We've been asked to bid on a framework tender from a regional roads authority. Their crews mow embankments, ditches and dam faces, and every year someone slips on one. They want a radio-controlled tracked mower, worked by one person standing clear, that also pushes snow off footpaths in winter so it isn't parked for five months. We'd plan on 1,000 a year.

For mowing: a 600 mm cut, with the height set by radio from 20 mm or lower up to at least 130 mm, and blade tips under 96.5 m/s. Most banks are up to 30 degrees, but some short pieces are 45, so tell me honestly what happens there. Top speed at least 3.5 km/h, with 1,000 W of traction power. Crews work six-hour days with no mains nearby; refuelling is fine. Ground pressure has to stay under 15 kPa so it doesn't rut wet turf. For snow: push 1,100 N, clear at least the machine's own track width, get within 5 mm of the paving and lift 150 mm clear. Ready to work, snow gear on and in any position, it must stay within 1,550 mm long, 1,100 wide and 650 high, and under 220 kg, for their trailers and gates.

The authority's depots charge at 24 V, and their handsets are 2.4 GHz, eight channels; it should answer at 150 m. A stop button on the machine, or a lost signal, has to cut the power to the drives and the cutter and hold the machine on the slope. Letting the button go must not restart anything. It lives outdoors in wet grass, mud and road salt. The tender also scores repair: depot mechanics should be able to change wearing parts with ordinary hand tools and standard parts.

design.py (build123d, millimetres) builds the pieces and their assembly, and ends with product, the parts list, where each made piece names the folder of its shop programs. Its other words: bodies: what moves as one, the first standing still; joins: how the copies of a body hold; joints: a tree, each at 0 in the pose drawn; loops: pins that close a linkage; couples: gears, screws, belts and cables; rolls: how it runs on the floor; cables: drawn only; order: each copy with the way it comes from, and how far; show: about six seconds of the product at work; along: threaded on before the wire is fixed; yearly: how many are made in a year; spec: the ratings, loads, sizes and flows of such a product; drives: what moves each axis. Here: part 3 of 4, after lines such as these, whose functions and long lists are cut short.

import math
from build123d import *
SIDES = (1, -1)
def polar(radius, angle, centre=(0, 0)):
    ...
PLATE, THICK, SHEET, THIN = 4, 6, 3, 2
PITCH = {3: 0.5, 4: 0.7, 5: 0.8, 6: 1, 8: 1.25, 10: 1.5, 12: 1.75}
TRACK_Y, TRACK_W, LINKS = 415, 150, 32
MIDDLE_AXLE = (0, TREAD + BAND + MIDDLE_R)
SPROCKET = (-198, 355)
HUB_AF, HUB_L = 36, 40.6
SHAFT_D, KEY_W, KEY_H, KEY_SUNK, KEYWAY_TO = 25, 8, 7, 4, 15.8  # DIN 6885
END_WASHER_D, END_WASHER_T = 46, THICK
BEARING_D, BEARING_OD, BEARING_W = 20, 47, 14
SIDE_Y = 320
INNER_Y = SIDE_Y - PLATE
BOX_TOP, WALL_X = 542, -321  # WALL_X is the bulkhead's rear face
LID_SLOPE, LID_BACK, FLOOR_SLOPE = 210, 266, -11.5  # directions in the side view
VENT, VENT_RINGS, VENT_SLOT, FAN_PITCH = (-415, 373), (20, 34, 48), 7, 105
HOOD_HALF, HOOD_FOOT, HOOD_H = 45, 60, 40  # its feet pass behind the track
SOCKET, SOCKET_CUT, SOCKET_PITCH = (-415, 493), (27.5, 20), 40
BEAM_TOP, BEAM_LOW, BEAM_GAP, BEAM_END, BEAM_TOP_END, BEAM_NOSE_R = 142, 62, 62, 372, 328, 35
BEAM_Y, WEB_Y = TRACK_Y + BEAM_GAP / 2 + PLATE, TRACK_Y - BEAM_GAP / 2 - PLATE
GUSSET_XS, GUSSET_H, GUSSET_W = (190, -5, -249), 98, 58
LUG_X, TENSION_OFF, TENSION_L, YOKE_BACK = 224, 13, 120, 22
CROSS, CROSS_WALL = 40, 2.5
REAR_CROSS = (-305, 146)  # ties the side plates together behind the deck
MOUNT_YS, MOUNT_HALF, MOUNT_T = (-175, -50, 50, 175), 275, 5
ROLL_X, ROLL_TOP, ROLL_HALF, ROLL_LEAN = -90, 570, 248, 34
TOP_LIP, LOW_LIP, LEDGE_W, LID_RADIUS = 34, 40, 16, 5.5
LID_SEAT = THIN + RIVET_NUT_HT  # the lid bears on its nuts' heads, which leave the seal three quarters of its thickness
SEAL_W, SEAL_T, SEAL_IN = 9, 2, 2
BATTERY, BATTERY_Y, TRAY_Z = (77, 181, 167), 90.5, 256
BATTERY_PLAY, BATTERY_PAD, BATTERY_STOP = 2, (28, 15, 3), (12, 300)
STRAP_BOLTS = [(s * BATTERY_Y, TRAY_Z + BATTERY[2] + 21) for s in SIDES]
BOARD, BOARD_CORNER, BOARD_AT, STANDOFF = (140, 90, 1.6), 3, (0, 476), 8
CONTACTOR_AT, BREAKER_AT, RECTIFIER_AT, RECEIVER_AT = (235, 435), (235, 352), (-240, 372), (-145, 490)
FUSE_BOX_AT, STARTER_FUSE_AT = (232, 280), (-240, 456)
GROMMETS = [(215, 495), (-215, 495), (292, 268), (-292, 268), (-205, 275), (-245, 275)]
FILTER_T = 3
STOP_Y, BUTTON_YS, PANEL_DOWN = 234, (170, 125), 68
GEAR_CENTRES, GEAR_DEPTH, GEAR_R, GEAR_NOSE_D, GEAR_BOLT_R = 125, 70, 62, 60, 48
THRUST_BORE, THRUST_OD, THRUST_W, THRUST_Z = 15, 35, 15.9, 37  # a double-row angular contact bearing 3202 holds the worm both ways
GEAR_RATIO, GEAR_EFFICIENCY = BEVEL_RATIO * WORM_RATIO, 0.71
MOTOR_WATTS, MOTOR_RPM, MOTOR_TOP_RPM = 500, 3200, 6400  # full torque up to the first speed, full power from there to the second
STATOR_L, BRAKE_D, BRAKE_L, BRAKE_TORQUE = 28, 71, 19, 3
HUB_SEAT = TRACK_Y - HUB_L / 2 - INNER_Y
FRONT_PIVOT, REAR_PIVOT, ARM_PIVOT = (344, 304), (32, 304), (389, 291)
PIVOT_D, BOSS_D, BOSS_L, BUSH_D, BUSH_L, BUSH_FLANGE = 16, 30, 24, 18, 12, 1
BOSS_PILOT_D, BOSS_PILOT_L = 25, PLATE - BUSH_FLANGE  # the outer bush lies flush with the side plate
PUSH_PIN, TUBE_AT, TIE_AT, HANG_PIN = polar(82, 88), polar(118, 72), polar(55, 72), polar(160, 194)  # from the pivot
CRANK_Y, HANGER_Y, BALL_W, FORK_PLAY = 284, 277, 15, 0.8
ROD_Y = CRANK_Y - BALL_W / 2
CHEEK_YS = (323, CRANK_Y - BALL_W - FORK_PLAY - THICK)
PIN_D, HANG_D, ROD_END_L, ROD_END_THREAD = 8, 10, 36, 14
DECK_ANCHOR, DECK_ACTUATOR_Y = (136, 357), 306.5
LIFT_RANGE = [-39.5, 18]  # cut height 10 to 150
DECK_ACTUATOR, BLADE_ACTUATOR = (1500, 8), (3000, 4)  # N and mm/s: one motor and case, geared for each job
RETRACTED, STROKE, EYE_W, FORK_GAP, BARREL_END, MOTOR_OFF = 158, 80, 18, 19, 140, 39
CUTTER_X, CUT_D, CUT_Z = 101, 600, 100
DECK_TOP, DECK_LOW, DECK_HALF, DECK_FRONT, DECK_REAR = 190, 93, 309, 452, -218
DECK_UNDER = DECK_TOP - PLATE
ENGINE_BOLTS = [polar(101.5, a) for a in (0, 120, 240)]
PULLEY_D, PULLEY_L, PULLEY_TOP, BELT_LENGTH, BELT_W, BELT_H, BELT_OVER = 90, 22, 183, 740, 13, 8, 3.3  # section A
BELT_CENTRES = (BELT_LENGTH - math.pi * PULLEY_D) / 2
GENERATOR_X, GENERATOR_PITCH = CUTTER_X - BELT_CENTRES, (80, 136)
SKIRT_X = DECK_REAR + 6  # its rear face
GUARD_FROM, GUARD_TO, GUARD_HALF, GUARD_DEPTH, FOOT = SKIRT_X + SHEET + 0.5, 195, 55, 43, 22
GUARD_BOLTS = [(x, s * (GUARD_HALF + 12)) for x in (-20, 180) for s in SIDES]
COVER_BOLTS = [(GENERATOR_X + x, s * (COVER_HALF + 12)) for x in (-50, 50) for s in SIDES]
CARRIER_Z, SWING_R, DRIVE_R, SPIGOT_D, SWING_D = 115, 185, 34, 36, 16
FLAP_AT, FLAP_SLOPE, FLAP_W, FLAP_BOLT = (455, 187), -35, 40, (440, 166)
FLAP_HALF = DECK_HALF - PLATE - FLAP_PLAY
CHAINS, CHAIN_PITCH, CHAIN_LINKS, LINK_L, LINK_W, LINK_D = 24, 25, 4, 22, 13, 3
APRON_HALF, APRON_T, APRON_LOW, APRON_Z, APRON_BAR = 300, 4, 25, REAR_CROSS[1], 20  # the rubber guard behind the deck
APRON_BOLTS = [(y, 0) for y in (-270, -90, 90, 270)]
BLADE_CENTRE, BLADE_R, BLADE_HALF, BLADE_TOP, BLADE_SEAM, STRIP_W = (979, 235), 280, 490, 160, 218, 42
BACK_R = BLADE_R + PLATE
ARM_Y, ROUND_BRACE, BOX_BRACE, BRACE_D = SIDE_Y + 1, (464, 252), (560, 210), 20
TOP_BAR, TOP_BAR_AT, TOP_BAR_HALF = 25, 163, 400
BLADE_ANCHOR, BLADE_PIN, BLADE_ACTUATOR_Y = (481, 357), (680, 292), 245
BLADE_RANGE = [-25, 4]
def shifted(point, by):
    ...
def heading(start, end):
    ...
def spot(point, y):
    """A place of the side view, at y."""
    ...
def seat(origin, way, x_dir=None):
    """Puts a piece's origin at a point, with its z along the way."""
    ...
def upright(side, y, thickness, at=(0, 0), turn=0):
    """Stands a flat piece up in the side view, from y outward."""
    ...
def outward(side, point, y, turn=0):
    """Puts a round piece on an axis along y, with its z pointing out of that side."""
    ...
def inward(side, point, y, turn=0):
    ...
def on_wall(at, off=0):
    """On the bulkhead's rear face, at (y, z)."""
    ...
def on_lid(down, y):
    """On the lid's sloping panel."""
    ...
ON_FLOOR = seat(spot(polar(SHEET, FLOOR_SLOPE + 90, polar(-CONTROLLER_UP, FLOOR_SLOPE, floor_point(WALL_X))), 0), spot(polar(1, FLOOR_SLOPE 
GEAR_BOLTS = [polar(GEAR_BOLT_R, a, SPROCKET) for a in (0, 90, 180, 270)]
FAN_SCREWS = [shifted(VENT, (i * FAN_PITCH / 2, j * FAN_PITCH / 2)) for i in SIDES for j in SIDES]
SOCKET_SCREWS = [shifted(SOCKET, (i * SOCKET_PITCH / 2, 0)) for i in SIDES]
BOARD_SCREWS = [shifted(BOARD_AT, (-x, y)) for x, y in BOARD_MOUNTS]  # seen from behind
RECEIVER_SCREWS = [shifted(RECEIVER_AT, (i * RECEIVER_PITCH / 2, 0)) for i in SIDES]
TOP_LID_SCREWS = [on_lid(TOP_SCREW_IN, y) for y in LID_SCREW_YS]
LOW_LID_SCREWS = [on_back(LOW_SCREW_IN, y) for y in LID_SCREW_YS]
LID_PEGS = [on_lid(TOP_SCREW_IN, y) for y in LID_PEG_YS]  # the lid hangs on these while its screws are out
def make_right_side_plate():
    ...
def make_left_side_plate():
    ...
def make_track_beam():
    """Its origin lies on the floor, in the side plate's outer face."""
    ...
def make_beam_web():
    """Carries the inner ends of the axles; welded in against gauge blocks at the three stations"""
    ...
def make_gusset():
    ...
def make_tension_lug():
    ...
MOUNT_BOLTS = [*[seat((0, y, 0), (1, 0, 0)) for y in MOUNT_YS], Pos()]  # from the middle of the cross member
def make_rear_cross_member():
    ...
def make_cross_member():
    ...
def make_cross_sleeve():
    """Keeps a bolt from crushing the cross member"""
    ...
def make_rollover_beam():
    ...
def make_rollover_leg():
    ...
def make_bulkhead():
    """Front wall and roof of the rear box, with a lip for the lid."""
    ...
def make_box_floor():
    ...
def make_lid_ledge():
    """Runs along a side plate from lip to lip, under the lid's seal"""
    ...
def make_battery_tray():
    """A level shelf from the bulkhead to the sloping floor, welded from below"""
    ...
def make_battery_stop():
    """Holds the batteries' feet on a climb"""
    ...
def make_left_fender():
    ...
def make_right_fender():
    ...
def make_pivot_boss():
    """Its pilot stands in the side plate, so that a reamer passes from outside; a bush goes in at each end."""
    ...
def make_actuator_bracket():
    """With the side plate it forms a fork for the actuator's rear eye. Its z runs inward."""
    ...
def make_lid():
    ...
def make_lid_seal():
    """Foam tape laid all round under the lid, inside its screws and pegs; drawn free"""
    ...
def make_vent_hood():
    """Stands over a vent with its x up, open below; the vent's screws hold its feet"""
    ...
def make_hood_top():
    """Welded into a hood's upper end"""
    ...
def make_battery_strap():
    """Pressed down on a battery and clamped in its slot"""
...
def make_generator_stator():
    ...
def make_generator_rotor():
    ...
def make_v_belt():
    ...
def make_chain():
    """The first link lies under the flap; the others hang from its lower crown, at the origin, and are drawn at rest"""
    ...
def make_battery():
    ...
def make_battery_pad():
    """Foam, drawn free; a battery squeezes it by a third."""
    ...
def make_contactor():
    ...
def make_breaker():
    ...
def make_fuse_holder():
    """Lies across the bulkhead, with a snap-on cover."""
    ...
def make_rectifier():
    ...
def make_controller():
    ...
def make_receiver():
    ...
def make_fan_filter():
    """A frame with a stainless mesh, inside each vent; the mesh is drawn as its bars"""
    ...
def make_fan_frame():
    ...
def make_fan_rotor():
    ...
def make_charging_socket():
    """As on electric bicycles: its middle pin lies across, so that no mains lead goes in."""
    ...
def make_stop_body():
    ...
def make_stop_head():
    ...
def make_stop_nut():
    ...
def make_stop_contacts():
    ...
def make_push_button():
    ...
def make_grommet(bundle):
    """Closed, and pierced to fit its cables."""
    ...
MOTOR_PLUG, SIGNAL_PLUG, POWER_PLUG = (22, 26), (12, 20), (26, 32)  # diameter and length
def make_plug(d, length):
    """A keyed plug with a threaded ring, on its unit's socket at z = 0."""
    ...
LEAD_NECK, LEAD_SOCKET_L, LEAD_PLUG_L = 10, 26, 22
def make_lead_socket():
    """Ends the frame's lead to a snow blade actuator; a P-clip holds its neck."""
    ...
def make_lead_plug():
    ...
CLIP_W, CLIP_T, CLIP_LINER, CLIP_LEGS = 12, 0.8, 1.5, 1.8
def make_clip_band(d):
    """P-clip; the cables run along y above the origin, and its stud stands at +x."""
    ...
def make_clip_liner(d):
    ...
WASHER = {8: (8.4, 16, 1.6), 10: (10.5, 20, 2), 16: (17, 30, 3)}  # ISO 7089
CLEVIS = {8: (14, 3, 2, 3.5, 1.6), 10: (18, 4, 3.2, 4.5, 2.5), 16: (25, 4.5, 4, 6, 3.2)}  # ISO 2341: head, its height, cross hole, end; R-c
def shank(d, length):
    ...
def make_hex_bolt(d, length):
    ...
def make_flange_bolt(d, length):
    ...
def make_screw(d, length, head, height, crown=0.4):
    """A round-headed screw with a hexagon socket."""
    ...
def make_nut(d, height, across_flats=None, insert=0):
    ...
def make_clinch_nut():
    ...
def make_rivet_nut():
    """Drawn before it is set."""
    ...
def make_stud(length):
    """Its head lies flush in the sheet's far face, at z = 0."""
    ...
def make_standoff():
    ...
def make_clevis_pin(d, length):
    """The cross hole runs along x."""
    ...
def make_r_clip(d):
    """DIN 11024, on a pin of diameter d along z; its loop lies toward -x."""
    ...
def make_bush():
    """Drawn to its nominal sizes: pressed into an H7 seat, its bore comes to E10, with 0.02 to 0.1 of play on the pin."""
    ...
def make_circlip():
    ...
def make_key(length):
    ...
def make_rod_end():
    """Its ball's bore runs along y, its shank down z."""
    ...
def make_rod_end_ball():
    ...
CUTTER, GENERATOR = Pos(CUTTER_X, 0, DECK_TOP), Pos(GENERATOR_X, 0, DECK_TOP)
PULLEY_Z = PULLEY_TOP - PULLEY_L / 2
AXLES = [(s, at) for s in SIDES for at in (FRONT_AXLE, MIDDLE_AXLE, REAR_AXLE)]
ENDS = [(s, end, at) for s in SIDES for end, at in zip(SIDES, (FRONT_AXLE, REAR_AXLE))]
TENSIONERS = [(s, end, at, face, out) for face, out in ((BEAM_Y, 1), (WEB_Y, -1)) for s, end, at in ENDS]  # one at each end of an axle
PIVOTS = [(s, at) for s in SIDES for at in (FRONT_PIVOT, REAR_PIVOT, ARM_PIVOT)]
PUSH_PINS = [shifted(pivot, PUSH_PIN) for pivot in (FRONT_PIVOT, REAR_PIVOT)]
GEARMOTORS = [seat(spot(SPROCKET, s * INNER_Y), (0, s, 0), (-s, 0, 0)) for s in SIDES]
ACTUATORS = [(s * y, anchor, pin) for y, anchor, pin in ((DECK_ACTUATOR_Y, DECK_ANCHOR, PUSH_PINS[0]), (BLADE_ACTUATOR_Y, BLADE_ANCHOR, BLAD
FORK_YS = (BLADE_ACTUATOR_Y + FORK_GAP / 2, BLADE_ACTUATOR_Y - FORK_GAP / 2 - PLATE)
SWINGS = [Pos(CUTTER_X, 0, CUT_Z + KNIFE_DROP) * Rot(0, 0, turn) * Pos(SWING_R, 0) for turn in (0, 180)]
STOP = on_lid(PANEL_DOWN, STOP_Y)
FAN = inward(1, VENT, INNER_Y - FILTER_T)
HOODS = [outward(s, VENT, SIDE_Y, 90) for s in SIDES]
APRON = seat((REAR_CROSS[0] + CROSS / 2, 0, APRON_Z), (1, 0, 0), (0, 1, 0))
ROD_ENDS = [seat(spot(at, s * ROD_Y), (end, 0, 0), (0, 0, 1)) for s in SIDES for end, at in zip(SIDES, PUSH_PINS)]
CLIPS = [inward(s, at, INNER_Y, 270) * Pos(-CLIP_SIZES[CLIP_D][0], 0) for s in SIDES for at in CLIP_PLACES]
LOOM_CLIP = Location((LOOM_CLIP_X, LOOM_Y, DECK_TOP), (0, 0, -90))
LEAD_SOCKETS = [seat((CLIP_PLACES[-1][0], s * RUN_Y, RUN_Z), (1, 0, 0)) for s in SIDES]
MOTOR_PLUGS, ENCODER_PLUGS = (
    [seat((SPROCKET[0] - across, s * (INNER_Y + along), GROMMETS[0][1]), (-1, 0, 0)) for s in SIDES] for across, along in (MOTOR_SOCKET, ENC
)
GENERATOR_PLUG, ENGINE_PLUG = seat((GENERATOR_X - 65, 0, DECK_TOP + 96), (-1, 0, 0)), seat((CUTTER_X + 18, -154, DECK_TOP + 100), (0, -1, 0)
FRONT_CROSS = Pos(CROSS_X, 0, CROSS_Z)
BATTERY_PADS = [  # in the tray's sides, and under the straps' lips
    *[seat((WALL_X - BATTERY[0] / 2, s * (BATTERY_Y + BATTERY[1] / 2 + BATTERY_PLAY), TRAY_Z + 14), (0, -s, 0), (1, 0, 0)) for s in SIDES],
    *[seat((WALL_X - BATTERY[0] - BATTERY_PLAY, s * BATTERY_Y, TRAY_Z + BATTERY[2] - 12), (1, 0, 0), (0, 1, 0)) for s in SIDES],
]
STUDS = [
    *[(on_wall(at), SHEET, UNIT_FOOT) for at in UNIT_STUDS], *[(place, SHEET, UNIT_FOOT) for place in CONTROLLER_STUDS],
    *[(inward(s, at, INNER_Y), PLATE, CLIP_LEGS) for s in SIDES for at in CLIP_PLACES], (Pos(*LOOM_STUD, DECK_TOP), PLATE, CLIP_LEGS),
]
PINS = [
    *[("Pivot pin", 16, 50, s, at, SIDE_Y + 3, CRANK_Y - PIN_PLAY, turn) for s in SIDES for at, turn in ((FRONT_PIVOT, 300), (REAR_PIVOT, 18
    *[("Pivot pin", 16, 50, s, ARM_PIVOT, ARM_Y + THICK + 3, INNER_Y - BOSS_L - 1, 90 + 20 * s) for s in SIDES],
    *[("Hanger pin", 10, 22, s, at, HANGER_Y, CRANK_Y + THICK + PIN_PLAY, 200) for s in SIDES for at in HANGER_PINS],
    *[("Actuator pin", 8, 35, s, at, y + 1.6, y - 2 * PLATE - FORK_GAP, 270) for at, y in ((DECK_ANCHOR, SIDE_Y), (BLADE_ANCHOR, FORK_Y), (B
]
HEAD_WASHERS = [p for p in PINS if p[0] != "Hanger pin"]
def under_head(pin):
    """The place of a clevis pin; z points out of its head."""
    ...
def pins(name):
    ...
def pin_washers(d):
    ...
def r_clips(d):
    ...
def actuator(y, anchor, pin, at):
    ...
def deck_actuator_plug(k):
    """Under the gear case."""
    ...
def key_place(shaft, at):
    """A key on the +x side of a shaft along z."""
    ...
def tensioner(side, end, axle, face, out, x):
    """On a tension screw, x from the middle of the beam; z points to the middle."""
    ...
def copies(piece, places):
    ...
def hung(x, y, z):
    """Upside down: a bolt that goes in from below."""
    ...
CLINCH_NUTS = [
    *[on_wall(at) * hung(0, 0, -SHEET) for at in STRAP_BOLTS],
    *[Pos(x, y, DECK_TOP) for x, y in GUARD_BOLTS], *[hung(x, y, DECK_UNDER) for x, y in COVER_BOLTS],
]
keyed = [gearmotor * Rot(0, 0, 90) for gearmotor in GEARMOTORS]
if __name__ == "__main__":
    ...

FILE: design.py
    motors = [gearmotor * Pos(*MOTOR_AT) for gearmotor in GEARMOTORS]
    bearing_places = [outward(s, at, TRACK_Y + z) for s, at in AXLES for z in BEARING_ZS]
    shaft_ends = [*[outward(s, SPROCKET, TRACK_Y + HUB_L / 2) for s in SIDES], hung(CUTTER_X, 0, CARRIER_Z + THICK - SPIGOT_L), hung(GENERATOR_X, 0, PULLEY_TOP - PULLEY_L)]
    bolt_m6, bolt_m8, bolt_m10 = make_flange_bolt(6, 10), make_flange_bolt(8, 16), make_flange_bolt(10, 20)
    lock_nut_m8, screw_m3, fuse_holder = make_nut(8, 6.8, insert=2.4), make_screw(3, 6, 5.5, 3), make_fuse_holder()
    housing, actuator_motor, rod = make_actuator_housing(), make_actuator_motor(), make_actuator_rod()
    assembly = Compound(children=[
        upright(1, INNER_Y, PLATE) * make_left_side_plate(),  # Left side plate-1
        upright(-1, INNER_Y, PLATE) * make_right_side_plate(),  # Right side plate-1
        *copies(make_track_beam(), [Rot(0, 0, turn) * Pos(0, SIDE_Y) for turn in (0, 180)]),  # Track beam
        *copies(make_beam_web(), [upright(s, WEB_Y, PLATE) for s in SIDES]),  # Beam web
        *copies(make_gusset(), [seat((x - s * THICK / 2, s * SIDE_Y, BEAM_TOP), (s, 0, 0), (0, s, 0)) for s in SIDES for x in GUSSET_XS]),  # Gusset
        *copies(make_tension_lug(), [seat((end * (LUG_X + THICK / 2), s * face, at[1]), (-end, 0, 0), (0, s * out, 0)) for s, end, at, face, out in TENSIONERS]),  # Tension lug
        FRONT_CROSS * make_cross_member(),  # Cross member-1
        *copies(make_cross_sleeve(), [FRONT_CROSS * bolt for bolt in MOUNT_BOLTS]),  # Cross sleeve
        Pos(spot(REAR_CROSS, 0)) * make_rear_cross_member(),  # Rear cross member-1
        Pos(ROLL_X, 0, ROLL_TOP) * make_rollover_beam(),  # Rollover beam-1
        *copies(make_rollover_leg(), [Pos(ROLL_X, 0, ROLL_TOP) * Rot(0, 0, turn) * Pos(0, ROLL_HALF) * Rot(ROLL_LEAN - 90, 0, 0) for turn in (0, 180)]),  # Rollover leg
        Pos() * make_bulkhead(),  # Bulkhead-1
        Pos() * make_box_floor(),  # Box floor-1
        *copies(make_lid_ledge(), [Pos(0, s * (INNER_Y - LEDGE_W / 2)) for s in SIDES]),  # Lid ledge
        Pos(WALL_X, 0, TRAY_Z) * make_battery_tray(),  # Battery tray-1
        Pos(WALL_X - BATTERY[0] - BATTERY_PLAY, 0, TRAY_Z) * make_battery_stop(),  # Battery stop-1
        Pos() * make_left_fender(),  # Left fender-1
        Pos() * make_right_fender(),  # Right fender-1
        *copies(make_pivot_boss(), [inward(s, at, INNER_Y) for s, at in PIVOTS]),  # Pivot boss
        *copies(make_bush(), [inward(s, at, INNER_Y - BOSS_L) for s, at in PIVOTS] + [outward(s, at, INNER_Y + BOSS_PILOT_L) for s, at in PIVOTS]),  # Pivot bush
        *copies(make_actuator_bracket(), [inward(s, DECK_ANCHOR, INNER_Y) for s in SIDES]),  # Actuator bracket
        *copies(make_track(), [upright(1, s * TRACK_Y, 0) for s in SIDES]),  # Rubber track
        *copies(make_end_wheel(), [outward(s, at, TRACK_Y) for s, _, at in ENDS]),  # End wheel
        *copies(make_middle_wheel(), [outward(s, MIDDLE_AXLE, TRACK_Y) for s in SIDES]),  # Middle wheel
        *copies(ring(BEARING_D, 28.6, BEARING_W), bearing_places),  # Wheel bearing inner ring
        *copies(ring(28.8, BEARING_OD, BEARING_W), bearing_places),  # Wheel bearing outer ring
        *copies(make_circlip(), [outward(s, at, TRACK_Y + CIRCLIP_Z) for s, at in AXLES]),  # Circlip
        *copies(make_axle(), [outward(s, at, WEB_Y + PLATE) for s, at in AXLES]),  # Axle
        *copies(make_axle_sleeve(), [outward(s, at, TRACK_Y + z + BEARING_W) for s, at in AXLES for z in BEARING_ZS]),  # Axle sleeve
        *copies(bolt_m10, [inward(s, at, WEB_Y - PLATE * (at != MIDDLE_AXLE)) for s, at in AXLES]),  # Inner axle bolt
        *copies(bolt_m10, [outward(s, at, BEAM_Y + PLATE * (at != MIDDLE_AXLE)) for s, at in AXLES]),  # Outer axle bolt
        *copies(make_tension_yoke(), [(outward if out > 0 else inward)(s, at, face, 90 - 90 * end) for s, end, at, face, out in TENSIONERS]),  # Tension yoke
        *copies(shank(10, TENSION_L), [tensioner(s, end, at, *cheek, abs(at[0]) - YOKE_BACK - TENSION_L) for s, end, at, *cheek in TENSIONERS]),  # Tension screw
        *copies(make_nut(10, 8.4), [tensioner(*which, LUG_X + x) for which in TENSIONERS for x in (THICK / 2 + 8.4, -THICK / 2)]),  # Tension nut
        *copies(make_gear_case(), GEARMOTORS),  # Gear case
        *copies(make_motor_housing(), motors),  # Motor housing
        *copies(make_motor_stator(), motors),  # Motor stator
        *copies(make_motor_rotor(), motors),  # Motor rotor
        *copies(make_encoder_cap(), motors),  # Motor encoder

        *copies(make_brake_body(), motors),  # Motor brake
        *copies(make_brake_disc(), motors),  # Brake disc
        *copies(make_plug(*MOTOR_PLUG), MOTOR_PLUGS),  # Motor plug
        *copies(make_plug(*SIGNAL_PLUG), ENCODER_PLUGS),  # Encoder plug
        *copies(ring(12, 32, 10), [motor * Pos(0, 0, z) for motor in motors for z in ROTOR_BEARINGS]),  # Rotor bearing
        *copies(make_worm_shaft(), [gearmotor * WORM for gearmotor in GEARMOTORS]),  # Worm
        *copies(ring(THRUST_BORE, THRUST_OD, THRUST_W), [gearmotor * WORM * Pos(0, 0, THRUST_Z) for gearmotor in GEARMOTORS]),  # Worm thrust bearing
        *copies(ring(10, 26, 8), [gearmotor * WORM * Pos(0, 0, WORM_BEARING_Z) for gearmotor in GEARMOTORS]),  # Worm bearing
        *copies(make_worm_wheel(), GEARMOTORS),  # Worm wheel
        *copies(make_output_shaft(), keyed),  # Output shaft
        *copies(ring(SHAFT_D + 0.1, 47, 12), [gearmotor * Pos(0, 0, z) for gearmotor in GEARMOTORS for z in OUTPUT_BEARINGS]),  # Output bearing
        *copies(make_output_seal(), [gearmotor * Pos(0, 0, 58) for gearmotor in GEARMOTORS]),  # Output seal
        *copies(bolt_m8, [outward(s, at, SIDE_Y) for s in SIDES for at in GEAR_BOLTS]),  # Gearmotor bolt
        *copies(make_key(32), [key_place(shaft, HUB_SEAT + HUB_L / 2) for shaft in keyed]),  # Sprocket key
        *copies(make_sprocket_hub(), [shaft * Pos(0, 0, HUB_SEAT) for shaft in keyed]),  # Sprocket hub
        *copies(make_sprocket(), [upright(1, s * TRACK_Y, 0, SPROCKET) for s in SIDES]),  # Sprocket
        *copies(make_end_washer(), shaft_ends),  # End washer
        *copies(make_hex_bolt(10, 25), [end * Pos(0, 0, END_WASHER_T) for end in shaft_ends]),  # End bolt with thread lock
        upright(1, 0, 0, shifted(FRONT_PIVOT, TUBE_AT)) * make_lift_tube(),  # Lift tube-1
        *copies(make_front_crank(), [upright(s, CRANK_Y, THICK, FRONT_PIVOT) for s in SIDES]),  # Front crank
        *copies(make_crank_cheek(), [upright(s, y, THICK, FRONT_PIVOT) for s in SIDES for y in CHEEK_YS]),  # Crank cheek
        *copies(make_cheek_tie(), [outward(s, shifted(FRONT_PIVOT, TIE_AT), CRANK_Y + THICK) for s in SIDES]),  # Cheek tie
        *copies(make_fork_boss(), [outward(s, PUSH_PINS[0], DECK_ACTUATOR_Y + k * (FORK_GAP + FORK_BOSS_L) / 2) for s in SIDES for k in (-1, 1)]),  # Fork boss
        *copies(make_rear_crank(), [upright(s, CRANK_Y, THICK, REAR_PIVOT) for s in SIDES]),  # Rear crank
        *copies(make_tie_rod(), [seat(spot(PUSH_PINS[1], s * ROD_Y), (1, 0, 0)) * Pos(0, 0, ROD_END_L - ROD_END_THREAD) for s in SIDES]),  # Tie rod
        *copies(make_rod_end(), ROD_ENDS),  # Rod end
        *copies(make_rod_end_ball(), ROD_ENDS),  # Rod end ball
        *copies(make_flange_bolt(8, 80), [outward(s, PUSH_PINS[0], CHEEK_YS[0] + THICK) for s in SIDES]),  # Push bolt
        *copies(lock_nut_m8, [inward(s, PUSH_PINS[0], CHEEK_YS[1]) for s in SIDES]),  # Push nut
        *copies(make_flange_bolt(8, 35), [inward(s, PUSH_PINS[1], CRANK_Y - BALL_W) for s in SIDES]),  # Tie rod bolt
        *copies(lock_nut_m8, [outward(s, PUSH_PINS[1], CRANK_Y + THICK) for s in SIDES]),  # Tie rod nut
        *copies(make_nut(8, 4), [seat((at[0] - end * ROD_END_L, s * ROD_Y, at[1]), (-end, 0, 0), (0, 0, 1)) for s in SIDES for end, at in zip(SIDES, PUSH_PINS)]),  # Jam nut
        *copies(housing, [actuator(*a, a[1]) for a in ACTUATORS[:2]]),  # Actuator housing
        *copies(actuator_motor, [actuator(*a, a[1]) for a in ACTUATORS[:2]]),  # Actuator motor
        *copies(rod, [actuator(*a, a[2]) for a in ACTUATORS[:2]]),  # Actuator rod
        *copies(make_plug(*SIGNAL_PLUG), [deck_actuator_plug(k) for k in range(2)]),  # Actuator plug
        *copies(housing, [actuator(*a, a[1]) for a in ACTUATORS[2:]]),  # Blade actuator housing
        *copies(actuator_motor, [actuator(*a, a[1]) for a in ACTUATORS[2:]]),  # Blade actuator motor
        *copies(rod, [actuator(*a, a[2]) for a in ACTUATORS[2:]]),  # Blade actuator rod
        *copies(make_clevis_pin(16, 50), pins("Pivot pin")),  # Pivot pin
        *copies(make_clevis_pin(10, 22), pins("Hanger pin")),  # Hanger pin
        *copies(make_clevis_pin(8, 35), pins("Actuator pin")),  # Actuator pin
        *copies(ring(*WASHER[16]), pin_washers(16)),  # Washer 16
        *copies(ring(*WASHER[10]), pin_washers(10)),  # Washer 10
        *copies(ring(*WASHER[8]), pin_washers(8)),  # Washer 8
        *copies(make_r_clip(16), r_clips(16)),  # R-clip 16
        *copies(make_r_clip(10), r_clips(10)),  # R-clip 10
        *copies(make_r_clip(8), r_clips(8)),  # R-clip 8
        Pos() * make_deck(),  # Deck-1
        seat((SKIRT_X, 0, DECK_LOW), (1, 0, 0), (0, 1, 0)) * make_deck_skirt(),  # Deck skirt-1
        APRON * make_rear_apron(),  # Rear apron-1
        APRON * Pos(0, 0, APRON_T) * make_apron_bar(),  # Apron bar-1
        *copies(make_flange_bolt(6, 20), [APRON * Pos(*at, APRON_T + SHEET) for at in APRON_BOLTS]),  # Apron bolt with thread lock
        *copies(make_deck_hanger(), [upright(s, HANGER_Y, THICK, at) for s in SIDES for at in HANGER_PINS]),  # Deck hanger
        FLAP * make_front_flap(),  # Front flap-1
        *copies(make_chain(), [Pos(spot(CHAIN_AT, (k - (CHAINS - 1) / 2) * CHAIN_PITCH)) for k in range(CHAINS)]),  # Curtain chain
        *copies(make_flange_bolt(8, 20), [outward(s, FLAP_BOLT, DECK_HALF) for s in SIDES]),  # Flap bolt
        *copies(lock_nut_m8, [inward(s, FLAP_BOLT, FLAP_HALF - SHEET) for s in SIDES]),  # Flap nut
        CUTTER * make_engine_block(),  # Engine block-1
        CUTTER * make_engine_shroud(),  # Engine shroud-1
        CUTTER * make_engine_recoil(),  # Engine recoil starter-1
        CUTTER * make_engine_tank(),  # Engine tank-1
        CUTTER * make_engine_air_cleaner(),  # Engine air cleaner-1
        CUTTER * make_engine_silencer(),  # Engine silencer-1
        CUTTER * make_engine_starter(),  # Engine starter motor-1
        CUTTER * make_engine_oil_filler(),  # Engine oil filler-1
        CUTTER * make_engine_plug_cap(),  # Engine plug cap-1
        CUTTER * make_engine_brake(),  # Engine brake-1
        CUTTER * make_crankshaft(),  # Crankshaft-1
        ENGINE_PLUG * make_plug(*SIGNAL_PLUG),  # Engine lead plug-1
        *copies(make_flange_bolt(8, 20), [hung(CUTTER_X + x, y, DECK_UNDER) for x, y in ENGINE_BOLTS]),  # Engine bolt with thread lock
        GENERATOR * make_generator_stator(),  # Generator stator-1
        GENERATOR * make_generator_rotor(),  # Generator rotor-1
        GENERATOR_PLUG * make_plug(*POWER_PLUG),  # Generator plug-1
        *copies(make_flange_bolt(8, 20), [hung(x, y, DECK_UNDER) for x, y in GENERATOR_BOLTS]),  # Generator bolt with thread lock
        key_place(CUTTER, CRANK_KEY[1]) * make_key(CRANK_KEY[0]),  # Crankshaft key-1
        key_place(GENERATOR, GENERATOR_KEY[1]) * make_key(GENERATOR_KEY[0]),  # Generator key-1
        *copies(make_pulley(), [Pos(x, 0, PULLEY_Z) for x in (CUTTER_X, GENERATOR_X)]),  # Pulley
        Pos(CUTTER_X - BELT_CENTRES / 2, 0, PULLEY_Z) * make_v_belt(),  # V-belt-1
        hung(GUARD_X, 0, DECK_UNDER) * make_belt_guard(),  # Belt guard-1
        seat((GUARD_TO - 2 * THIN, 0, DECK_UNDER - GUARD_DEPTH + THIN), (1, 0, 0), (0, 1, 0)) * make_guard_end(),  # Guard end-1
        *copies(bolt_m6, [hung(x, y, DECK_UNDER - THIN) for x, y in GUARD_BOLTS]),  # Guard bolt
        GENERATOR * make_generator_cover(),  # Generator cover-1
        *copies(bolt_m6, [Pos(x, y, DECK_TOP + THIN) for x, y in COVER_BOLTS]),  # Cover bolt
        Pos(CUTTER_X, 0, CARRIER_Z + THICK) * make_cutter_hub(),  # Cutter hub-1
        Pos(CUTTER_X, 0, CARRIER_Z) * make_blade_carrier(),  # Blade carrier-1
        *copies(make_hex_bolt(8, 16), [hung(CUTTER_X, s * DRIVE_R, CARRIER_Z) for s in SIDES]),  # Carrier bolt with thread lock
        *copies(make_cutter_blade(), SWINGS),  # Cutter blade
        *copies(make_blade_bolt(), SWINGS),  # Blade bolt
        *copies(make_nut(12, 10.8, insert=3.6), [swing * Pos(0, 0, SHOULDER_L + THICK) for swing in SWINGS]),  # Blade nut
        Pos(spot(BLADE_CENTRE, 0)) * make_snow_blade(),  # Snow blade-1
        seat(spot(polar(BLADE_R, BLADE_SEAM, BLADE_CENTRE), 0), spot(polar(1, BLADE_SEAM), 0), (0, 1, 0)) * make_edge_strip(),  # Edge strip-1
        *copies(make_blade_arm(), [upright(s, ARM_Y, THICK, ARM_PIVOT) for s in SIDES]),  # Blade arm
        upright(1, 0, 0, ROUND_BRACE) * make_round_brace(),  # Round brace-1
        upright(1, 0, 0, BOX_BRACE) * make_box_brace(),  # Box brace-1
        upright(1, 0, 0, polar(BACK_R + TOP_BAR / 2, TOP_BAR_AT, BLADE_CENTRE), TOP_BAR_AT) * make_top_bar(),  # Top bar-1
        *copies(make_blade_lug(), [upright(s, y, PLATE, ARM_PIVOT) for s in SIDES for y in FORK_YS]),  # Blade lug
        FRONT_CROSS * make_mount_angle(),  # Mount angle-1
        *copies(make_mount_horn(), [upright(s, y, PLATE, BLADE_ANCHOR) for s in SIDES for y in FORK_YS]),  # Mount horn
        *copies(make_flange_bolt(8, 60), [FRONT_CROSS * bolt * Pos(0, 0, CROSS / 2 + MOUNT_T) for bolt in MOUNT_BOLTS]),  # Mount bolt
        *copies(lock_nut_m8, [FRONT_CROSS * bolt * hung(0, 0, -CROSS / 2) for bolt in MOUNT_BOLTS]),  # Mount nut
        *copies(make_battery(), [Pos(WALL_X - BATTERY[0] / 2, s * BATTERY_Y, TRAY_Z) for s in SIDES]),  # Battery
        *copies(make_battery_strap(), [Pos(WALL_X, s * BATTERY_Y, TRAY_Z + BATTERY[2]) for s in SIDES]),  # Battery strap
        *copies(make_battery_pad(), BATTERY_PADS),  # Battery pad
        *copies(make_flange_bolt(6, 16), [on_wall(at, PLATE) for at in STRAP_BOLTS]),  # Strap bolt
        *copies(make_standoff(), [on_wall(at) for at in BOARD_SCREWS]),  # Standoff
        on_wall(BOARD_AT, STANDOFF) * make_relay_board(),  # Relay board-1
        *copies(screw_m3, [on_wall(at, STANDOFF + BOARD[2]) for at in BOARD_SCREWS]),  # Board screw
        on_wall(CONTACTOR_AT) * make_contactor(),  # Contactor-1
        on_wall(BREAKER_AT) * make_breaker(),  # Breaker-1
        on_wall(RECTIFIER_AT) * make_rectifier(),  # Rectifier-1
        ON_FLOOR * make_controller(),  # Servo controller-1
        on_wall(FUSE_BOX_AT) * fuse_holder,  # Fuse box-1
        on_wall(STARTER_FUSE_AT) * fuse_holder,  # Starter fuse-1
        *copies(make_stud(15), [place * Pos(0, 0, -sheet) for place, sheet, _ in STUDS]),  # Stud
        *copies(make_nut(5, 4.7, insert=1.5), [place * Pos(0, 0, clamped) for place, _, clamped in STUDS]),  # Stud nut
        *copies(make_clinch_nut(), CLINCH_NUTS),  # Clinch nut
        on_wall(RECEIVER_AT) * make_receiver(),  # Receiver-1
        *copies(screw_m3, [on_wall(at, 3) for at in RECEIVER_SCREWS]),  # Receiver screw
        *copies(make_grommet("motor"), [on_wall(GROMMETS[0]) * hung(0, 0, -SHEET) * Rot(0, 0, 180), on_wall(GROMMETS[1])]),  # Grommet
        *copies(make_grommet("actuator"), [on_wall(at) for at in GROMMETS[2:4]]),  # Actuator grommet
        on_wall(GROMMETS[4]) * make_grommet("loom"),  # Loom grommet-1
        on_wall(GROMMETS[5]) * make_grommet("generator"),  # Generator grommet-1
        *copies(make_lead_socket(), LEAD_SOCKETS),  # Lead socket
        *copies(make_lead_plug(), [place * Pos(0, 0, LEAD_SOCKET_L) for place in LEAD_SOCKETS]),  # Lead plug
        *copies(make_clip_band(CLIP_D), CLIPS),  # Clip band
        *copies(make_clip_liner(CLIP_D), CLIPS),  # Clip liner
        LOOM_CLIP * make_clip_band(LOOM_D),  # Loom clip band-1
        LOOM_CLIP * make_clip_liner(LOOM_D),  # Loom clip liner-1
        *copies(make_fan_filter(), [inward(s, VENT, INNER_Y) for s in SIDES]),  # Fan filter
        *copies(make_vent_hood(), HOODS),  # Vent hood
        *copies(make_hood_top(), [hood * seat((HOOD_FOOT - THIN, 0, 0), (1, 0, 0), (0, 1, 0)) for hood in HOODS]),  # Hood top
        FAN * make_fan_frame(),  # Fan frame-1
        FAN * make_fan_rotor(),  # Fan rotor-1
        *copies(make_screw(4, 40, 7.6, 2.2, 1.7), [outward(1, at, SIDE_Y + THIN) for at in FAN_SCREWS]),  # Fan screw
        *copies(make_screw(4, 16, 7.6, 2.2, 1.7), [outward(-1, at, SIDE_Y + THIN) for at in FAN_SCREWS]),  # Filter screw
        *copies(make_nut(4, 3.2, insert=1.8), [inward(s, at, INNER_Y - FILTER_T - fan) for s, fan in ((1, 25), (-1, 0)) for at in FAN_SCREWS]),  # Fan nut
        outward(1, SOCKET, SIDE_Y, 180) * make_charging_socket(),  # Charging socket-1
        *copies(screw_m3, [outward(1, at, SIDE_Y + 3) for at in SOCKET_SCREWS]),  # Socket screw
        Pos() * make_lid(),  # Lid-1
        Pos() * make_lid_seal(),  # Lid seal-1
        *copies(make_rivet_nut(), [place * Pos(0, 0, -LID_SEAT) for place in TOP_LID_SCREWS + LOW_LID_SCREWS] + [APRON * Pos(*at) for at in APRON_BOLTS]),  # Rivet nut
        *copies(make_stud(12), [place * Pos(0, 0, -LID_SEAT - SHEET) for place in LID_PEGS]),  # Lid peg
        *copies(make_screw(6, 16, 10.5, 3.3, 2.7), TOP_LID_SCREWS + LOW_LID_SCREWS),  # Lid screw with thread lock
        STOP * make_stop_body(),  # Emergency stop body-1
        STOP * make_stop_head(),  # Emergency stop head-1
        STOP * make_stop_nut(),  # Emergency stop nut-1
        STOP * make_stop_contacts(),  # Emergency stop contacts-1
        on_lid(PANEL_DOWN, BUTTON_YS[0]) * make_push_button(),  # Power button-1
        on_lid(PANEL_DOWN, BUTTON_YS[1]) * make_push_button(),  # Start button-1
        on_lid(PANEL_DOWN, BUTTON_YS[0]) * Pos(0, 0, -THIN - 3) * make_nut(19, 3, 22),  # Power button nut-1
        on_lid(PANEL_DOWN, BUTTON_YS[1]) * Pos(0, 0, -THIN - 3) * make_nut(19, 3, 22),  # Start button nut-1
    ])


# Product

BLACK, ZINC, GOLD = "#161616 paint", "zinc steel", "#c9ad62 zinc steel"
X, Y, Z = [1, 0, 0], [0, 1, 0], [0, 0, 1]
BACK, DOWNWARD = [-1, 0, 0], [0, 0, -1]
SIDE_NAMES = ("left", "right")


def named(piece, *numbers):
    return [f"{piece}-{n}" for n in numbers or (1,)]


def every(piece, count, first=1):
    return named(piece, *range(first, first + count))


def thread(male, d, start, end, at=(0, 0), pitch=None):
    return {"male": male, "d": d, "pitch": pitch or PITCH[d], "from": [*at, start], "to": [*at, end]}


def made(name, finish=BLACK, material="mild steel S235", **more):
    return {name: {"folder": name.lower().replace(" ", "_"), "material": material, "finish": finish, **more}}


def unit(bought, material, finish, grams, **more):
    return {"bought": bought, "material": material, "finish": finish, "grams": grams, **more}


def flange_bolt(d, length):
    grams = round(0.0062 * d * d * (length + 2.9 * d))
    return unit(f"hex flange bolt M{d} x {length}, serrated, class 8.8, zinc plated, DIN 6921", "steel, class 8.8", GOLD, grams, threads=[thread(True, d, -1 if length < 40 else 2 * d + 6 - length, -length)])


def clevis_pin(d, length):
    return unit(f"clevis pin ISO2341 B {d} x {length}, {CLEVIS[d][2]} mm cross hole, zinc-plated", "free-cutting steel", GOLD, round(0.0062 * d * d * (length + 10)))


def key(length):
    return unit(f"parallel key DIN6885 A {KEY_W} x {KEY_H} x {length}, steel C45", "steel C45", "bright steel", round(0.42 * length))


GEARMOTOR = (
    f"brushless servo motor 24 V {MOTOR_WATTS} W {MOTOR_RPM} rpm, interior magnets, to {MOTOR_TOP_RPM} rpm by field weakening, with encoder, "
    f"spring-applied brake {BRAKE_TORQUE} N m 24 V 12 W, plugs and bevel and worm reducer {GEAR_RATIO}:1"
)
TRACK_DRIVE = {  # the controller's current limit sets the peak
    "rated": int(MOTOR_WATTS / (MOTOR_RPM * math.pi / 30) * GEAR_RATIO * GEAR_EFFICIENCY), "peak": 90, "speed": 6 * MOTOR_TOP_RPM // GEAR_RATIO, "brake": True,
}
ACTUATOR, STRONG_ACTUATOR = (
    f"electric linear actuator 24 V 2 A, {force} N, {speed} mm/s, stroke {STROKE}, with adjustable limit switches and plug" for force, speed in (DECK_ACTUATOR, BLADE_ACTUATOR)
)
ENGINE = (
    "vertical-shaft petrol engine 224 cc, governed to 2900 rpm, 4.3 kW at that speed, 24 V starter with solenoid, "
    "spring-applied flywheel brake released by a 24 V 12 W magnet, shaft 25 mm"
)
LEAD_CONNECTOR = "sealed in-line connector M12, two poles, keyed, 12 A"
ALTERNATOR = "permanent-magnet generator 28 V 1500 W at 2900 rpm"
STOP_BUTTON = "emergency stop button 22 mm, 40 mm head, twist release, 2 NC"
POWER_BUTTON, START_BUTTON = (f"panel push button 19 mm, flush, {action}, 5 A" for action in ("latching", "momentary"))
WHEEL_BEARING = f"sealed ball bearing 6204-2RS, {BEARING_D} x {BEARING_OD} x {BEARING_W}"
ROD_END = f"female rod end M8, right-hand, bore 8, wide inner ring {BALL_W}, 10 kN"
SIDE_CLIP, DECK_CLIP = (f"P-clip {d} mm, band {CLIP_W} wide, rubber-lined steel, M5" for d in (CLIP_D, LOOM_D))
GROMMET_KINDS = {"Grommet": 2, "Actuator grommet": 2, "Loom grommet": 1, "Generator grommet": 1}
AXIAL_FAN = "axial fan 120 x 120 x 25, 24 V 4 W, 135 m3/h"

pieces = {
    **{name: entry for piece in (
        "Left side plate", "Right side plate", "Track beam", "Beam web", "Gusset", "Tension lug", "Cross member", "Rollover beam", "Rollover leg", "Bulkhead",
        "Box floor", "Battery tray", "Left fender", "Right fender", "Pivot boss", "Actuator bracket", "Lid", "Battery strap", "Lift tube", "Front crank",
        "Crank cheek", "Cheek tie", "Rear crank", "Deck", "Deck skirt", "Deck hanger", "Front flap", "Belt guard", "Generator cover", "Snow blade", "Blade arm",
        "Round brace", "Box brace", "Top bar", "Blade lug", "Mount angle", "Mount horn", "Tension yoke", "Rear cross member", "Cross sleeve", "Battery stop",
        "Lid ledge", "Fork boss", "Guard end", "Apron bar", "Vent hood", "Hood top",
    ) for name, entry in made(piece).items()},
    **made("Edge strip", material="structural steel S355"),
    **made("Blade carrier", material="structural steel S355"),
    **made("Cutter blade", material="wear steel 450 HB"),
    **made("Blade bolt", ZINC, "alloy steel 42CrMo4", threads=[thread(True, 12, BLADE_BOLT_L - BLADE_BOLT_THREAD, BLADE_BOLT_L)]),
    **made("End wheel", "#2b2b2b paint", "cast iron"),
    **made("Middle wheel", "#2b2b2b paint", "cast iron"),
    **made("Axle", ZINC, "steel C45"),
    **made("Axle sleeve", ZINC),
    **made("Sprocket", "#1c1c1c plastic", "PA6-GF30"),
    **made("Sprocket hub", ZINC, "steel C45"),
    **made("End washer", ZINC, "structural steel S355"),
    **made("Tie rod", ZINC),
    **made("Pulley", ZINC, "steel C45"),
    **made("Cutter hub", ZINC, "steel C45"),
    **made("Rear apron", "black rubber", "rubber EPDM"),
    **made("Relay board", "green plastic", "FR4"),
    "Rubber track": unit(f"rubber track belt {TRACK_W} x 63 x {LINKS}, with steel cords and core bars", "rubber", "#232325 rubber", 11500),
    "Wheel bearing inner ring": unit(WHEEL_BEARING, "bearing steel", "steel", 36),
    "Wheel bearing outer ring": unit(WHEEL_BEARING, "bearing steel", "steel", 70),
    "Circlip": unit("bore circlip DIN 472 47 x 1.75, groove 49.5 x 1.85", "spring steel", "blackened steel", 6.5, flexible=True),
    "Inner axle bolt": flange_bolt(10, 20),
    "Outer axle bolt": flange_bolt(10, 20),
    "Tension screw": {"bought": f"ROD M10x{TENSION_L}", "finish": ZINC},
    "Tension nut": {"bought": "ISO4032 M10", "finish": GOLD},
    "Gear case": unit(GEARMOTOR, "cast aluminium", "#8d9094 paint", 2000, threads=[thread(False, 8, -16, 0, polar(GEAR_BOLT_R, a)) for a in (0, 90, 180, 270)]),
    "Motor housing": unit(GEARMOTOR, "cast aluminium", "#2f4d68 paint", 900),
    "Motor stator": unit(GEARMOTOR, "electrical steel and copper", "copper", 950),
    "Motor rotor": unit(GEARMOTOR, "steel", "steel", 600),
    "Motor brake": unit(GEARMOTOR, "steel and copper", "zinc steel", 400),
    "Brake disc": unit(GEARMOTOR, "steel hub, disc with linings", "dark grey plastic", 45),
    "Motor plug": unit(GEARMOTOR, "pa6", "black plastic", 30),
    "Encoder plug": unit(GEARMOTOR, "pa6", "black plastic", 8),
    "Motor encoder": unit(GEARMOTOR, "pa6", "black plastic", 90),
    "Rotor bearing": unit(GEARMOTOR, "bearing steel", "steel", 37),
    "Worm": unit(GEARMOTOR, "hardened steel", "steel", 290),
    "Worm thrust bearing": unit(GEARMOTOR, "bearing steel", "steel", 66),
    "Worm bearing": unit(GEARMOTOR, "bearing steel", "steel", 19),
    "Worm wheel": unit(GEARMOTOR, "tin bronze", "bronze", 360),
    "Output shaft": unit(GEARMOTOR, "steel C45", "steel", 740, threads=[thread(False, 10, SHAFT_END - END_THREAD, SHAFT_END)]),
    "Output bearing": unit(GEARMOTOR, "bearing steel", "steel", 80),
    "Output seal": unit(GEARMOTOR, "rubber NBR", "black rubber", 12),
    "Gearmotor bolt": flange_bolt(8, 16),
    "Sprocket key": key(32),
    "End bolt with thread lock": {"bought": "ISO4017 M10x25", "finish": GOLD},  # tightened to 35 N m
    "Pivot bush": unit("flanged plain bush 16 x 18 x 12, flange 24, plastic", "filled pa6 with solid lubricant", "dark grey plastic", 1.2),
    "Rod end": unit(ROD_END, "zinc steel", ZINC, 33, threads=[thread(False, 8, -ROD_END_L, 16 - ROD_END_L)]),
    "Rod end ball": unit(ROD_END, "bearing steel", "chrome", 10),
    "Push bolt": flange_bolt(8, 80),
    "Push nut": {"bought": "ISO7040 M8", "finish": GOLD},  # only run up snug: its bolt is a pivot across a fork
    "Tie rod bolt": flange_bolt(8, 35),
    "Tie rod nut": {"bought": "ISO7040 M8", "finish": GOLD},
    "Jam nut": {"bought": "ISO4035 M8", "finish": GOLD},
    "Actuator housing": unit(ACTUATOR, "aluminium", "#d4d6d8 paint", 520),
    "Actuator motor": unit(ACTUATOR, "steel", "#d4d6d8 paint", 350),
    "Actuator rod": unit(ACTUATOR, "stainless steel", "chrome", 200),
    "Actuator plug": unit(ACTUATOR, "pa6", "black plastic", 8),

    "Blade actuator housing": unit(STRONG_ACTUATOR, "aluminium", "#d4d6d8 paint", 520),
    "Blade actuator motor": unit(STRONG_ACTUATOR, "steel", "#d4d6d8 paint", 350),
    "Blade actuator rod": unit(STRONG_ACTUATOR, "stainless steel", "chrome", 200),
    "Lead socket": unit(LEAD_CONNECTOR, "pa6", "black plastic", 9),
    "Lead plug": unit(LEAD_CONNECTOR, "pa6", "black plastic", 8),
    "Pivot pin": clevis_pin(16, 50),
    "Hanger pin": clevis_pin(10, 22),
    "Actuator pin": clevis_pin(8, 35),
    **{f"Washer {d}": {"bought": f"ISO7089 M{d}", "finish": GOLD} for d in WASHER},
    **{f"R-clip {d}": unit(f"R-clip {CLEVIS[d][4]} mm, for a {d} mm pin, DIN11024, zinc-plated", "spring steel", ZINC, round(0.22 * CLEVIS[d][4] ** 3, 1), flexible=True) for d in CLEVIS},
    "Curtain chain": unit(f"link chain {LINK_D} x {LINK_L}, {CHAIN_LINKS} links, self-colour", "mild steel", "#3a3a3a paint", 11),
    "Flap bolt": flange_bolt(8, 20),
    "Flap nut": {"bought": "ISO7040 M8"},
    "Engine block": unit(ENGINE, "cast aluminium", "aluminium", 6700, threads=[thread(False, 8, 0, 20, at) for at in ENGINE_BOLTS]),
    "Engine shroud": unit(ENGINE, "pp", "#202020 plastic", 500),
    "Engine recoil starter": unit(ENGINE, "pa6", "#202020 plastic", 550),
    "Engine tank": unit(ENGINE, "hdpe", "#151515 plastic", 500),
    "Engine air cleaner": unit(ENGINE, "pp", "#202020 plastic", 300),
    "Engine silencer": unit(ENGINE, "steel", BLACK, 900),
    "Engine starter motor": unit(ENGINE, "steel", BLACK, 1000),
    "Engine oil filler": unit(ENGINE, "pa6", "#151515 plastic", 50),
    "Engine plug cap": unit(ENGINE, "steel", "steel", 40),
    "Engine lead plug": unit(ENGINE, "pa6", "black plastic", 8),
    "Engine brake": unit(ENGINE, "steel and copper", "zinc steel", 200),
    "Crankshaft": unit(ENGINE, "forged steel", "steel", 4600, threads=[thread(False, 10, CRANK_END, CRANK_END + END_THREAD)]),
    "Engine bolt with thread lock": flange_bolt(8, 20),
    "Generator stator": unit(ALTERNATOR, "aluminium, steel and copper", "aluminium", 2900, threads=[thread(False, 8, 0, 18, (x - GENERATOR_X, y)) for x, y in GENERATOR_BOLTS]),
    "Generator rotor": unit(ALTERNATOR, "steel", "steel", 1700, threads=[thread(False, 10, GENERATOR_END, GENERATOR_END + END_THREAD)]),
    "Generator plug": unit(ALTERNATOR, "pa6", "black plastic", 45),
    "Generator bolt with thread lock": flange_bolt(8, 20),
    "Crankshaft key": key(CRANK_KEY[0]),
    "Generator key": key(GENERATOR_KEY[0]),
    "V-belt": unit("cogged V-belt AX, 13 x 8, inside length 710", "rubber", "black rubber", 78, flexible=True),
    "Guard bolt": flange_bolt(6, 10),
    "Apron bolt with thread lock": flange_bolt(6, 20),
    "Cover bolt": flange_bolt(6, 10),
    "Carrier bolt with thread lock": {"bought": "ISO4017 M8x16"},
    "Blade nut": {"bought": "ISO7040 M12"},
    "Mount bolt": flange_bolt(8, 60),
    "Mount nut": {"bought": "ISO7040 M8"},
    "Battery": unit("sealed lead-acid battery 12 V 20 Ah", "abs and lead", "#303030 plastic", 6000),
    "Battery pad": unit("self-adhesive EPDM foam pad 28 x 15 x 3", "foam", "black rubber", 0.2),
    "Strap bolt": flange_bolt(6, 16),
    "Standoff": unit("hexagon standoff M3 x 8, male-female, 5.5 across flats, brass", "brass", "brass", 2, threads=[thread(True, 3, 0, -4), thread(False, 3, STANDOFF - 6, STANDOFF)]),
    "Board screw": {"bought": "ISO4762 M3x6"},
    "Contactor": unit("contactor 150 A, coil 24 V 4 W with suppressor", "pa6 and copper", "black plastic", 300),
    "Breaker": unit("circuit breaker 100 A 48 V, with reset lever", "pa6 and copper", "black plastic", 140),
    "Rectifier": unit("rectifier and regulator 28 V 55 A", "aluminium", "aluminium", 450),
    "Servo controller": unit("two-channel brushless servo controller 24 V, 2 x 30 A, 2 x 70 A peak, with field weakening, settable current limit, enable input and two brake outputs", "aluminium", "aluminium", 1000),
    "Fuse box": unit("blade fuse box 32 V, four separate ways, with fuses of 3 A, 5 A and 15 A and a plug-in diode 6 A", "pa6 and copper", "black plastic", 45),
    "Starter fuse": unit("bolt-down fuse 32 V 80 A, in its holder", "pa6 and copper", "black plastic", 50),
    "Stud": {"bought": "STUD M5x15"},
    "Stud nut": {"bought": "ISO7040 M5"},
    "Clinch nut": {"bought": "CLINCH M6"},
    "Receiver": unit("radio receiver 2.4 GHz, 8 channels, 5 V, with aerial", "abs", "black plastic", 25),
    "Receiver screw": {"bought": "ISO4762 M3x6"},
    **{name: unit("closed rubber grommet 20, flange 24, 3 mm panel", "rubber EPDM", "black rubber", 2, flexible=True) for name in GROMMET_KINDS},
    "Clip band": unit(SIDE_CLIP, "zinc steel", ZINC, 5.4),
    "Clip liner": unit(SIDE_CLIP, "rubber", "black rubber", 1.1, flexible=True),
    "Loom clip band": unit(DECK_CLIP, "zinc steel", ZINC, 6.3),
    "Loom clip liner": unit(DECK_CLIP, "rubber", "black rubber", 1.5, flexible=True),
    "Fan filter": unit("fan filter 120 mm, stainless mesh in a plastic frame", "pa6", "black plastic", 20),
    "Fan frame": unit(AXIAL_FAN, "pbt, glass-filled", "black plastic", 101),
    "Fan rotor": unit(AXIAL_FAN, "pbt, glass-filled", "dark grey plastic", 70),
    "Fan screw": {"bought": "ISO7380 M4x40", "finish": ZINC},
    "Filter screw": {"bought": "ISO7380 M4x16", "finish": ZINC},
    "Fan nut": {"bought": "ISO10511 M4"},
    "Charging socket": unit("three-pin DC charging socket 60 V 10 A, T pattern, screwed", "pa6", "black plastic", 12),
    "Socket screw": {"bought": "ISO4762 M3x6", "finish": ZINC},
    "Lid seal": unit(f"self-adhesive closed-cell EPDM foam tape {SEAL_W} x {SEAL_T}", "foam", "black rubber", 5),
    "Rivet nut": unit("blind rivet nut M6, flat head, sheet 0.5-3, steel", "zinc steel", ZINC, 4.3, threads=[thread(False, 6, -7.5, -14)]),
    "Lid peg": {"bought": "STUD M5x12"},
    "Lid screw with thread lock": {"bought": "ISO7380 M6x16"},
    "Emergency stop body": unit(STOP_BUTTON, "pa6", "black plastic", 14, threads=[thread(True, 22, -13, -0.5, pitch=1.5)]),
    "Emergency stop head": unit(STOP_BUTTON, "pa6", "red plastic", 14),
    "Emergency stop nut": unit(STOP_BUTTON, "pa6", "grey plastic", 4, threads=[thread(False, 22, -THIN - 6, -THIN, pitch=1.5)]),
    "Emergency stop contacts": unit(STOP_BUTTON, "pa6", "grey plastic", 28),
    "Power button": unit(POWER_BUTTON, "stainless steel 304", "stainless steel", 25, threads=[thread(True, 19, 0, -16, pitch=1)]),
    "Power button nut": unit(POWER_BUTTON, "nickel brass", "nickel", 4, threads=[thread(False, 19, 0, 3, pitch=1)]),
    "Start button": unit(START_BUTTON, "stainless steel 304", "stainless steel", 25, threads=[thread(True, 19, 0, -16, pitch=1)]),
    "Start button nut": unit(START_BUTTON, "nickel brass", "nickel", 4, threads=[thread(False, 19, 0, 3, pitch=1)]),
}


def pin_set(k):
    """The copies of the k-th clevis pin: pin, inner washer, R-clip, and the washer under its head if it has one."""
    name, d = PINS[k][:2]
    rank = sum(p[1] == d for p in PINS[: k + 1])
    found = [f"{name}-{sum(p[0] == name for p in PINS[: k + 1])}", f"Washer {d}-{rank}", f"R-clip {d}-{rank}"]
    if PINS[k] in HEAD_WASHERS:
        found.append(f"Washer {d}-{sum(p[1] == d for p in PINS) + sum(p[1] == d for p in PINS[: k + 1] if p in HEAD_WASHERS)}")
    return found


def pins_at(*places):
    return [k for k, p in enumerate(PINS) if p[4] in places]


def pinned(*places):
    return [copy for k in pins_at(*places) for copy in pin_set(k)]


def hinge(name, on, moves, at, axis=Y, **more):
    return {"name": name, "type": "hinge", "on": on, "moves": moves, "at": list(at), "axis": list(axis), **more}


def put(names, way=None, travel=30, **more):
    return {"put": names, **({"from": list(way), "travel": travel} if way else {}), **more}


def grouped(name, steps, way=None, travel=30, **more):
    return [{"group": name, "steps": steps}, put(["@" + name], way, travel, **more)]


def pinning(*places):
    """Steps that push clevis pins in and secure them."""
    steps = []
    for k in pins_at(*places):
        pin, washer, clip, *head_washer = pin_set(k)
        (_, d, length, *_, turn), out = PINS[k], under_head(PINS[k]).z_axis.direction
        washer_way = {"path": [list(-70 * out), [0, 0, 75], [100, 0, 60]]} if PINS[k][4] == ARM_PIVOT else {"way": -out, "travel": 12}
        steps += [put(head_washer, out, 10)] if head_washer else []
        steps += [put([pin], out, length + 3), put([washer], **washer_way), put([clip], spot(polar(-1, turn), 0), 1.5 * d + 8)]
    return steps


def welds(pairs):
    return [[a, b, "weld"] for a, b in pairs]


def actuator_pair(force, speed, pivot, anchor, pin, turns):
    """What two actuators give at a joint: the torque where their lever is shortest, and the speed where it is longest."""
    pins_then = [polar(math.dist(pivot, pin), heading(pivot, pin) - turn, pivot) for turn in (0, *turns)]
    levers = [math.dist(anchor, pivot) * abs(math.sin(math.radians(heading(anchor, at) - heading(anchor, pivot)))) for at in pins_then]
    torque = int(2 * force * min(levers) / 1000)
    return {"rated": torque, "peak": torque, "speed": round(math.degrees(speed / max(levers)), 1)}


def nuts_on(studs):
    return [stud.replace("Stud", "Stud nut") for stud in studs]


SIDE_PLATES, FENDERS = ["Left side plate-1", "Right side plate-1"], ["Left fender-1", "Right fender-1"]
WHEELS = ["End wheel-1", "Middle wheel-1", "End wheel-2", "End wheel-3", "Middle wheel-2", "End wheel-4"]
WHEEL_NAMES = [f"{side} {place} wheel" for side in SIDE_NAMES for place in ("front", "middle", "rear")]
ACTUATOR_NAMES = [f"{side} {work} actuator" for work in ("deck", "blade") for side in SIDE_NAMES]
ENGINE_PARTS = [f"Engine {part}-1" for part in ("block", "shroud", "recoil starter", "tank", "air cleaner", "silencer", "starter motor", "oil filler", "plug cap", "lead plug", "brake")]
LIFT_SHAFT = ["Lift tube-1", *every("Front crank", 2), *every("Crank cheek", 4), *every("Cheek tie", 2), *every("Fork boss", 4)]
WALL_STUDS, FLOOR_STUDS, SIDE_STUDS, DECK_STUD = every("Stud", 10), every("Stud", 4, 11), [every("Stud", 3, 15), every("Stud", 3, 18)], named("Stud", 21)
STRAP_NUTS, GUARD_NUTS, COVER_NUTS = every("Clinch nut", 2), every("Clinch nut", 4, 3), every("Clinch nut", 4, 7)
TOP_NUTS, LOW_NUTS, APRON_NUTS, PEGS = every("Rivet nut", 4), every("Rivet nut", 4, 5), every("Rivet nut", 4, 9), every("Lid peg", 2)
ALL_GROMMETS = [copy for name, count in GROMMET_KINDS.items() for copy in every(name, count)]
ACTUATOR_PARTS = [  # housing, motor, plug if it has one, and rod
    *[[f"Actuator {part}-{n}" for part in ("housing", "motor", "plug", "rod")] for n in (1, 2)],
    *[[f"Blade actuator {part}-{n}" for part in ("housing", "motor", "rod")] for n in (1, 2)],
]
LOOM_CLIP_PARTS = ["Loom clip band-1", "Loom clip liner-1"]
SNOW_BLADE = ["Snow blade-1", "Edge strip-1", "Round brace-1", "Box brace-1", "Top bar-1", *every("Blade arm", 2), *every("Blade lug", 4)]

bodies = {
    "frame": SIDE_PLATES,
    "lift shaft": [*LIFT_SHAFT, *every("Push bolt", 2), *every("Push nut", 2), *named("Rod end ball", 1, 3)],
    "deck": [
        "Deck-1", "Deck skirt-1", *every("Deck hanger", 4), *pinned(*HANGER_PINS), "Front flap-1", *every("Curtain chain", CHAINS), *every("Flap bolt", 2), *every("Flap nut", 2),
        *ENGINE_PARTS, *every("Engine bolt with thread lock", 3), "Generator stator-1", *every("Generator bolt with thread lock", 4), "V-belt-1", "Belt guard-1",
        *every("Guard bolt", 4), "Generator cover-1", *every("Cover bolt", 4), *GUARD_NUTS, *COVER_NUTS, *DECK_STUD, *nuts_on(DECK_STUD), *LOOM_CLIP_PARTS,
        "Guard end-1", "Generator plug-1",
    ],
    "cutter": [
        "Crankshaft-1", "Crankshaft key-1", "Pulley-1", "Cutter hub-1", "Blade carrier-1", *every("Carrier bolt with thread lock", 2), "End washer-3",
        "End bolt with thread lock-3", *every("Blade bolt", 2), *every("Blade nut", 2),
    ],
    "first cutter blade": ["Cutter blade-1"],
    "second cutter blade": ["Cutter blade-2"],
    "generator rotor": ["Generator rotor-1", "Generator key-1", "Pulley-2", "End washer-4", "End bolt with thread lock-4"],
    "snow blade": SNOW_BLADE + pinned(BLADE_PIN),
    "fan rotor": ["Fan rotor-1"],
    "stop head": ["Emergency stop head-1"],
}
joints = [
    hinge("deck lift", "frame", "lift shaft", spot(FRONT_PIVOT, 0), range=LIFT_RANGE),
    hinge("deck hanging", "lift shaft", "deck", spot(HANGER_PINS[0], 0)),
    hinge("cutter", "deck", "cutter", (CUTTER_X, 0, DECK_TOP), DOWNWARD),
    hinge("generator", "deck", "generator rotor", (GENERATOR_X, 0, DECK_TOP), DOWNWARD),
    # The blades swing back at a stone, and the cutter's speed flings them out again.
    *[hinge(f"{name} swing", "cutter", name, place.position, Z, holds_by="load") for name, place in zip(("first cutter blade", "second cutter blade"), SWINGS)],
    hinge("blade lift", "frame", "snow blade", spot(ARM_PIVOT, 0), range=BLADE_RANGE),
    hinge("fan", "frame", "fan rotor", FAN.position),
    {"name": "emergency stop", "type": "slide", "on": "frame", "moves": "stop head", "at": list(STOP.position), "axis": spot(polar(1, LID_SLOPE + 90), 0), "range": [0, 5]},
]
loops = []
couples = [{"follows": "generator", "drive": "cutter", "between": ["Pulley-2", "Pulley-1"], "belt": "V-belt-1"}]
# The actuators' limit switches end the two lifts' ranges: the deck's at both ends of the stroke, the snow blade's at 181 and 216
# between the pins, short of the arms' dead centre. Each entry names the left actuator for the pair, and their self-locking screws as a brake
drives = [
    {"joint": "cutter", "by": ["Engine block-1", "Crankshaft-1"], "rated": 12, "peak": 14, "speed": 2900 * 6},
    {"joint": "deck lift", "by": ["Actuator housing-1", "Actuator rod-1"], **actuator_pair(*DECK_ACTUATOR, FRONT_PIVOT, DECK_ANCHOR, PUSH_PINS[0], LIFT_RANGE), "brake": True},
    {"joint": "blade lift", "by": ["Blade actuator housing-1", "Blade actuator rod-1"], **actuator_pair(*BLADE_ACTUATOR, ARM_PIVOT, BLADE_ANCHOR, BLADE_PIN, BLADE_RANGE), "brake": True},
]

# MIG welds: butt seams at the edge strip and the rollover beam's mitres, ring seams ground flush at the sleeves, fillets elsewhere.
joins = welds([
    *[(plate, f"{piece}-1") for plate in SIDE_PLATES for piece in ("Cross member", "Rear cross member", "Bulkhead", "Box floor")],
    *[("Cross member-1", sleeve) for sleeve in every("Cross sleeve", len(MOUNT_BOLTS))],
    ("Box floor-1", "Bulkhead-1"), ("Battery tray-1", "Bulkhead-1"), ("Battery tray-1", "Box floor-1"), ("Battery stop-1", "Battery tray-1"), ("Guard end-1", "Belt guard-1"),
    *[(f"Hood top-{n}", f"Vent hood-{n}") for n in (1, 2)],
    *[("Deck-1", copy) for copy in ("Deck skirt-1", *every("Deck hanger", 4))],
    *[("Front flap-1", chain) for chain in every("Curtain chain", CHAINS)],
    *[("Lift tube-1", copy) for copy in (*every("Front crank", 2), *every("Crank cheek", 4))],
    *[("Snow blade-1", copy) for copy in ("Edge strip-1", "Top bar-1", *every("Blade arm", 2), *every("Blade lug", 4))],
    *[(arm, brace) for arm in every("Blade arm", 2) for brace in ("Round brace-1", "Box brace-1")],
    *[("Mount angle-1", horn) for horn in every("Mount horn", 4)],
])
joins += [[bush, boss, "press"] for bush, boss in zip(every("Pivot bush", 12), 2 * every("Pivot boss", 6))]
CLINCHED = {
    "Bulkhead-1": WALL_STUDS + STRAP_NUTS + PEGS, "Box floor-1": FLOOR_STUDS, "Deck-1": DECK_STUD + GUARD_NUTS + COVER_NUTS,
    **dict(zip(SIDE_PLATES, SIDE_STUDS)),
}
joins += [[nut, sheet, "crimp"] for sheet, nuts in (("Bulkhead-1", TOP_NUTS), ("Box floor-1", LOW_NUTS), ("Rear cross member-1", APRON_NUTS)) for nut in nuts]
joins += [["Lid seal-1", "Lid-1", "glue"], ["Lead socket-1", "Clip liner-3", "clamp"], ["Lead socket-2", "Clip liner-6", "clamp"]]
joins += [[copy, sheet, "press"] for sheet, clinched in CLINCHED.items() for copy in clinched]
joins += [[pad, under, "glue"] for pad, under in zip(every("Battery pad", 4), 2 * ["Battery tray-1"] + every("Battery strap", 2))]
joins += [[grommet, "Bulkhead-1", "snap"] for grommet in ALL_GROMMETS]
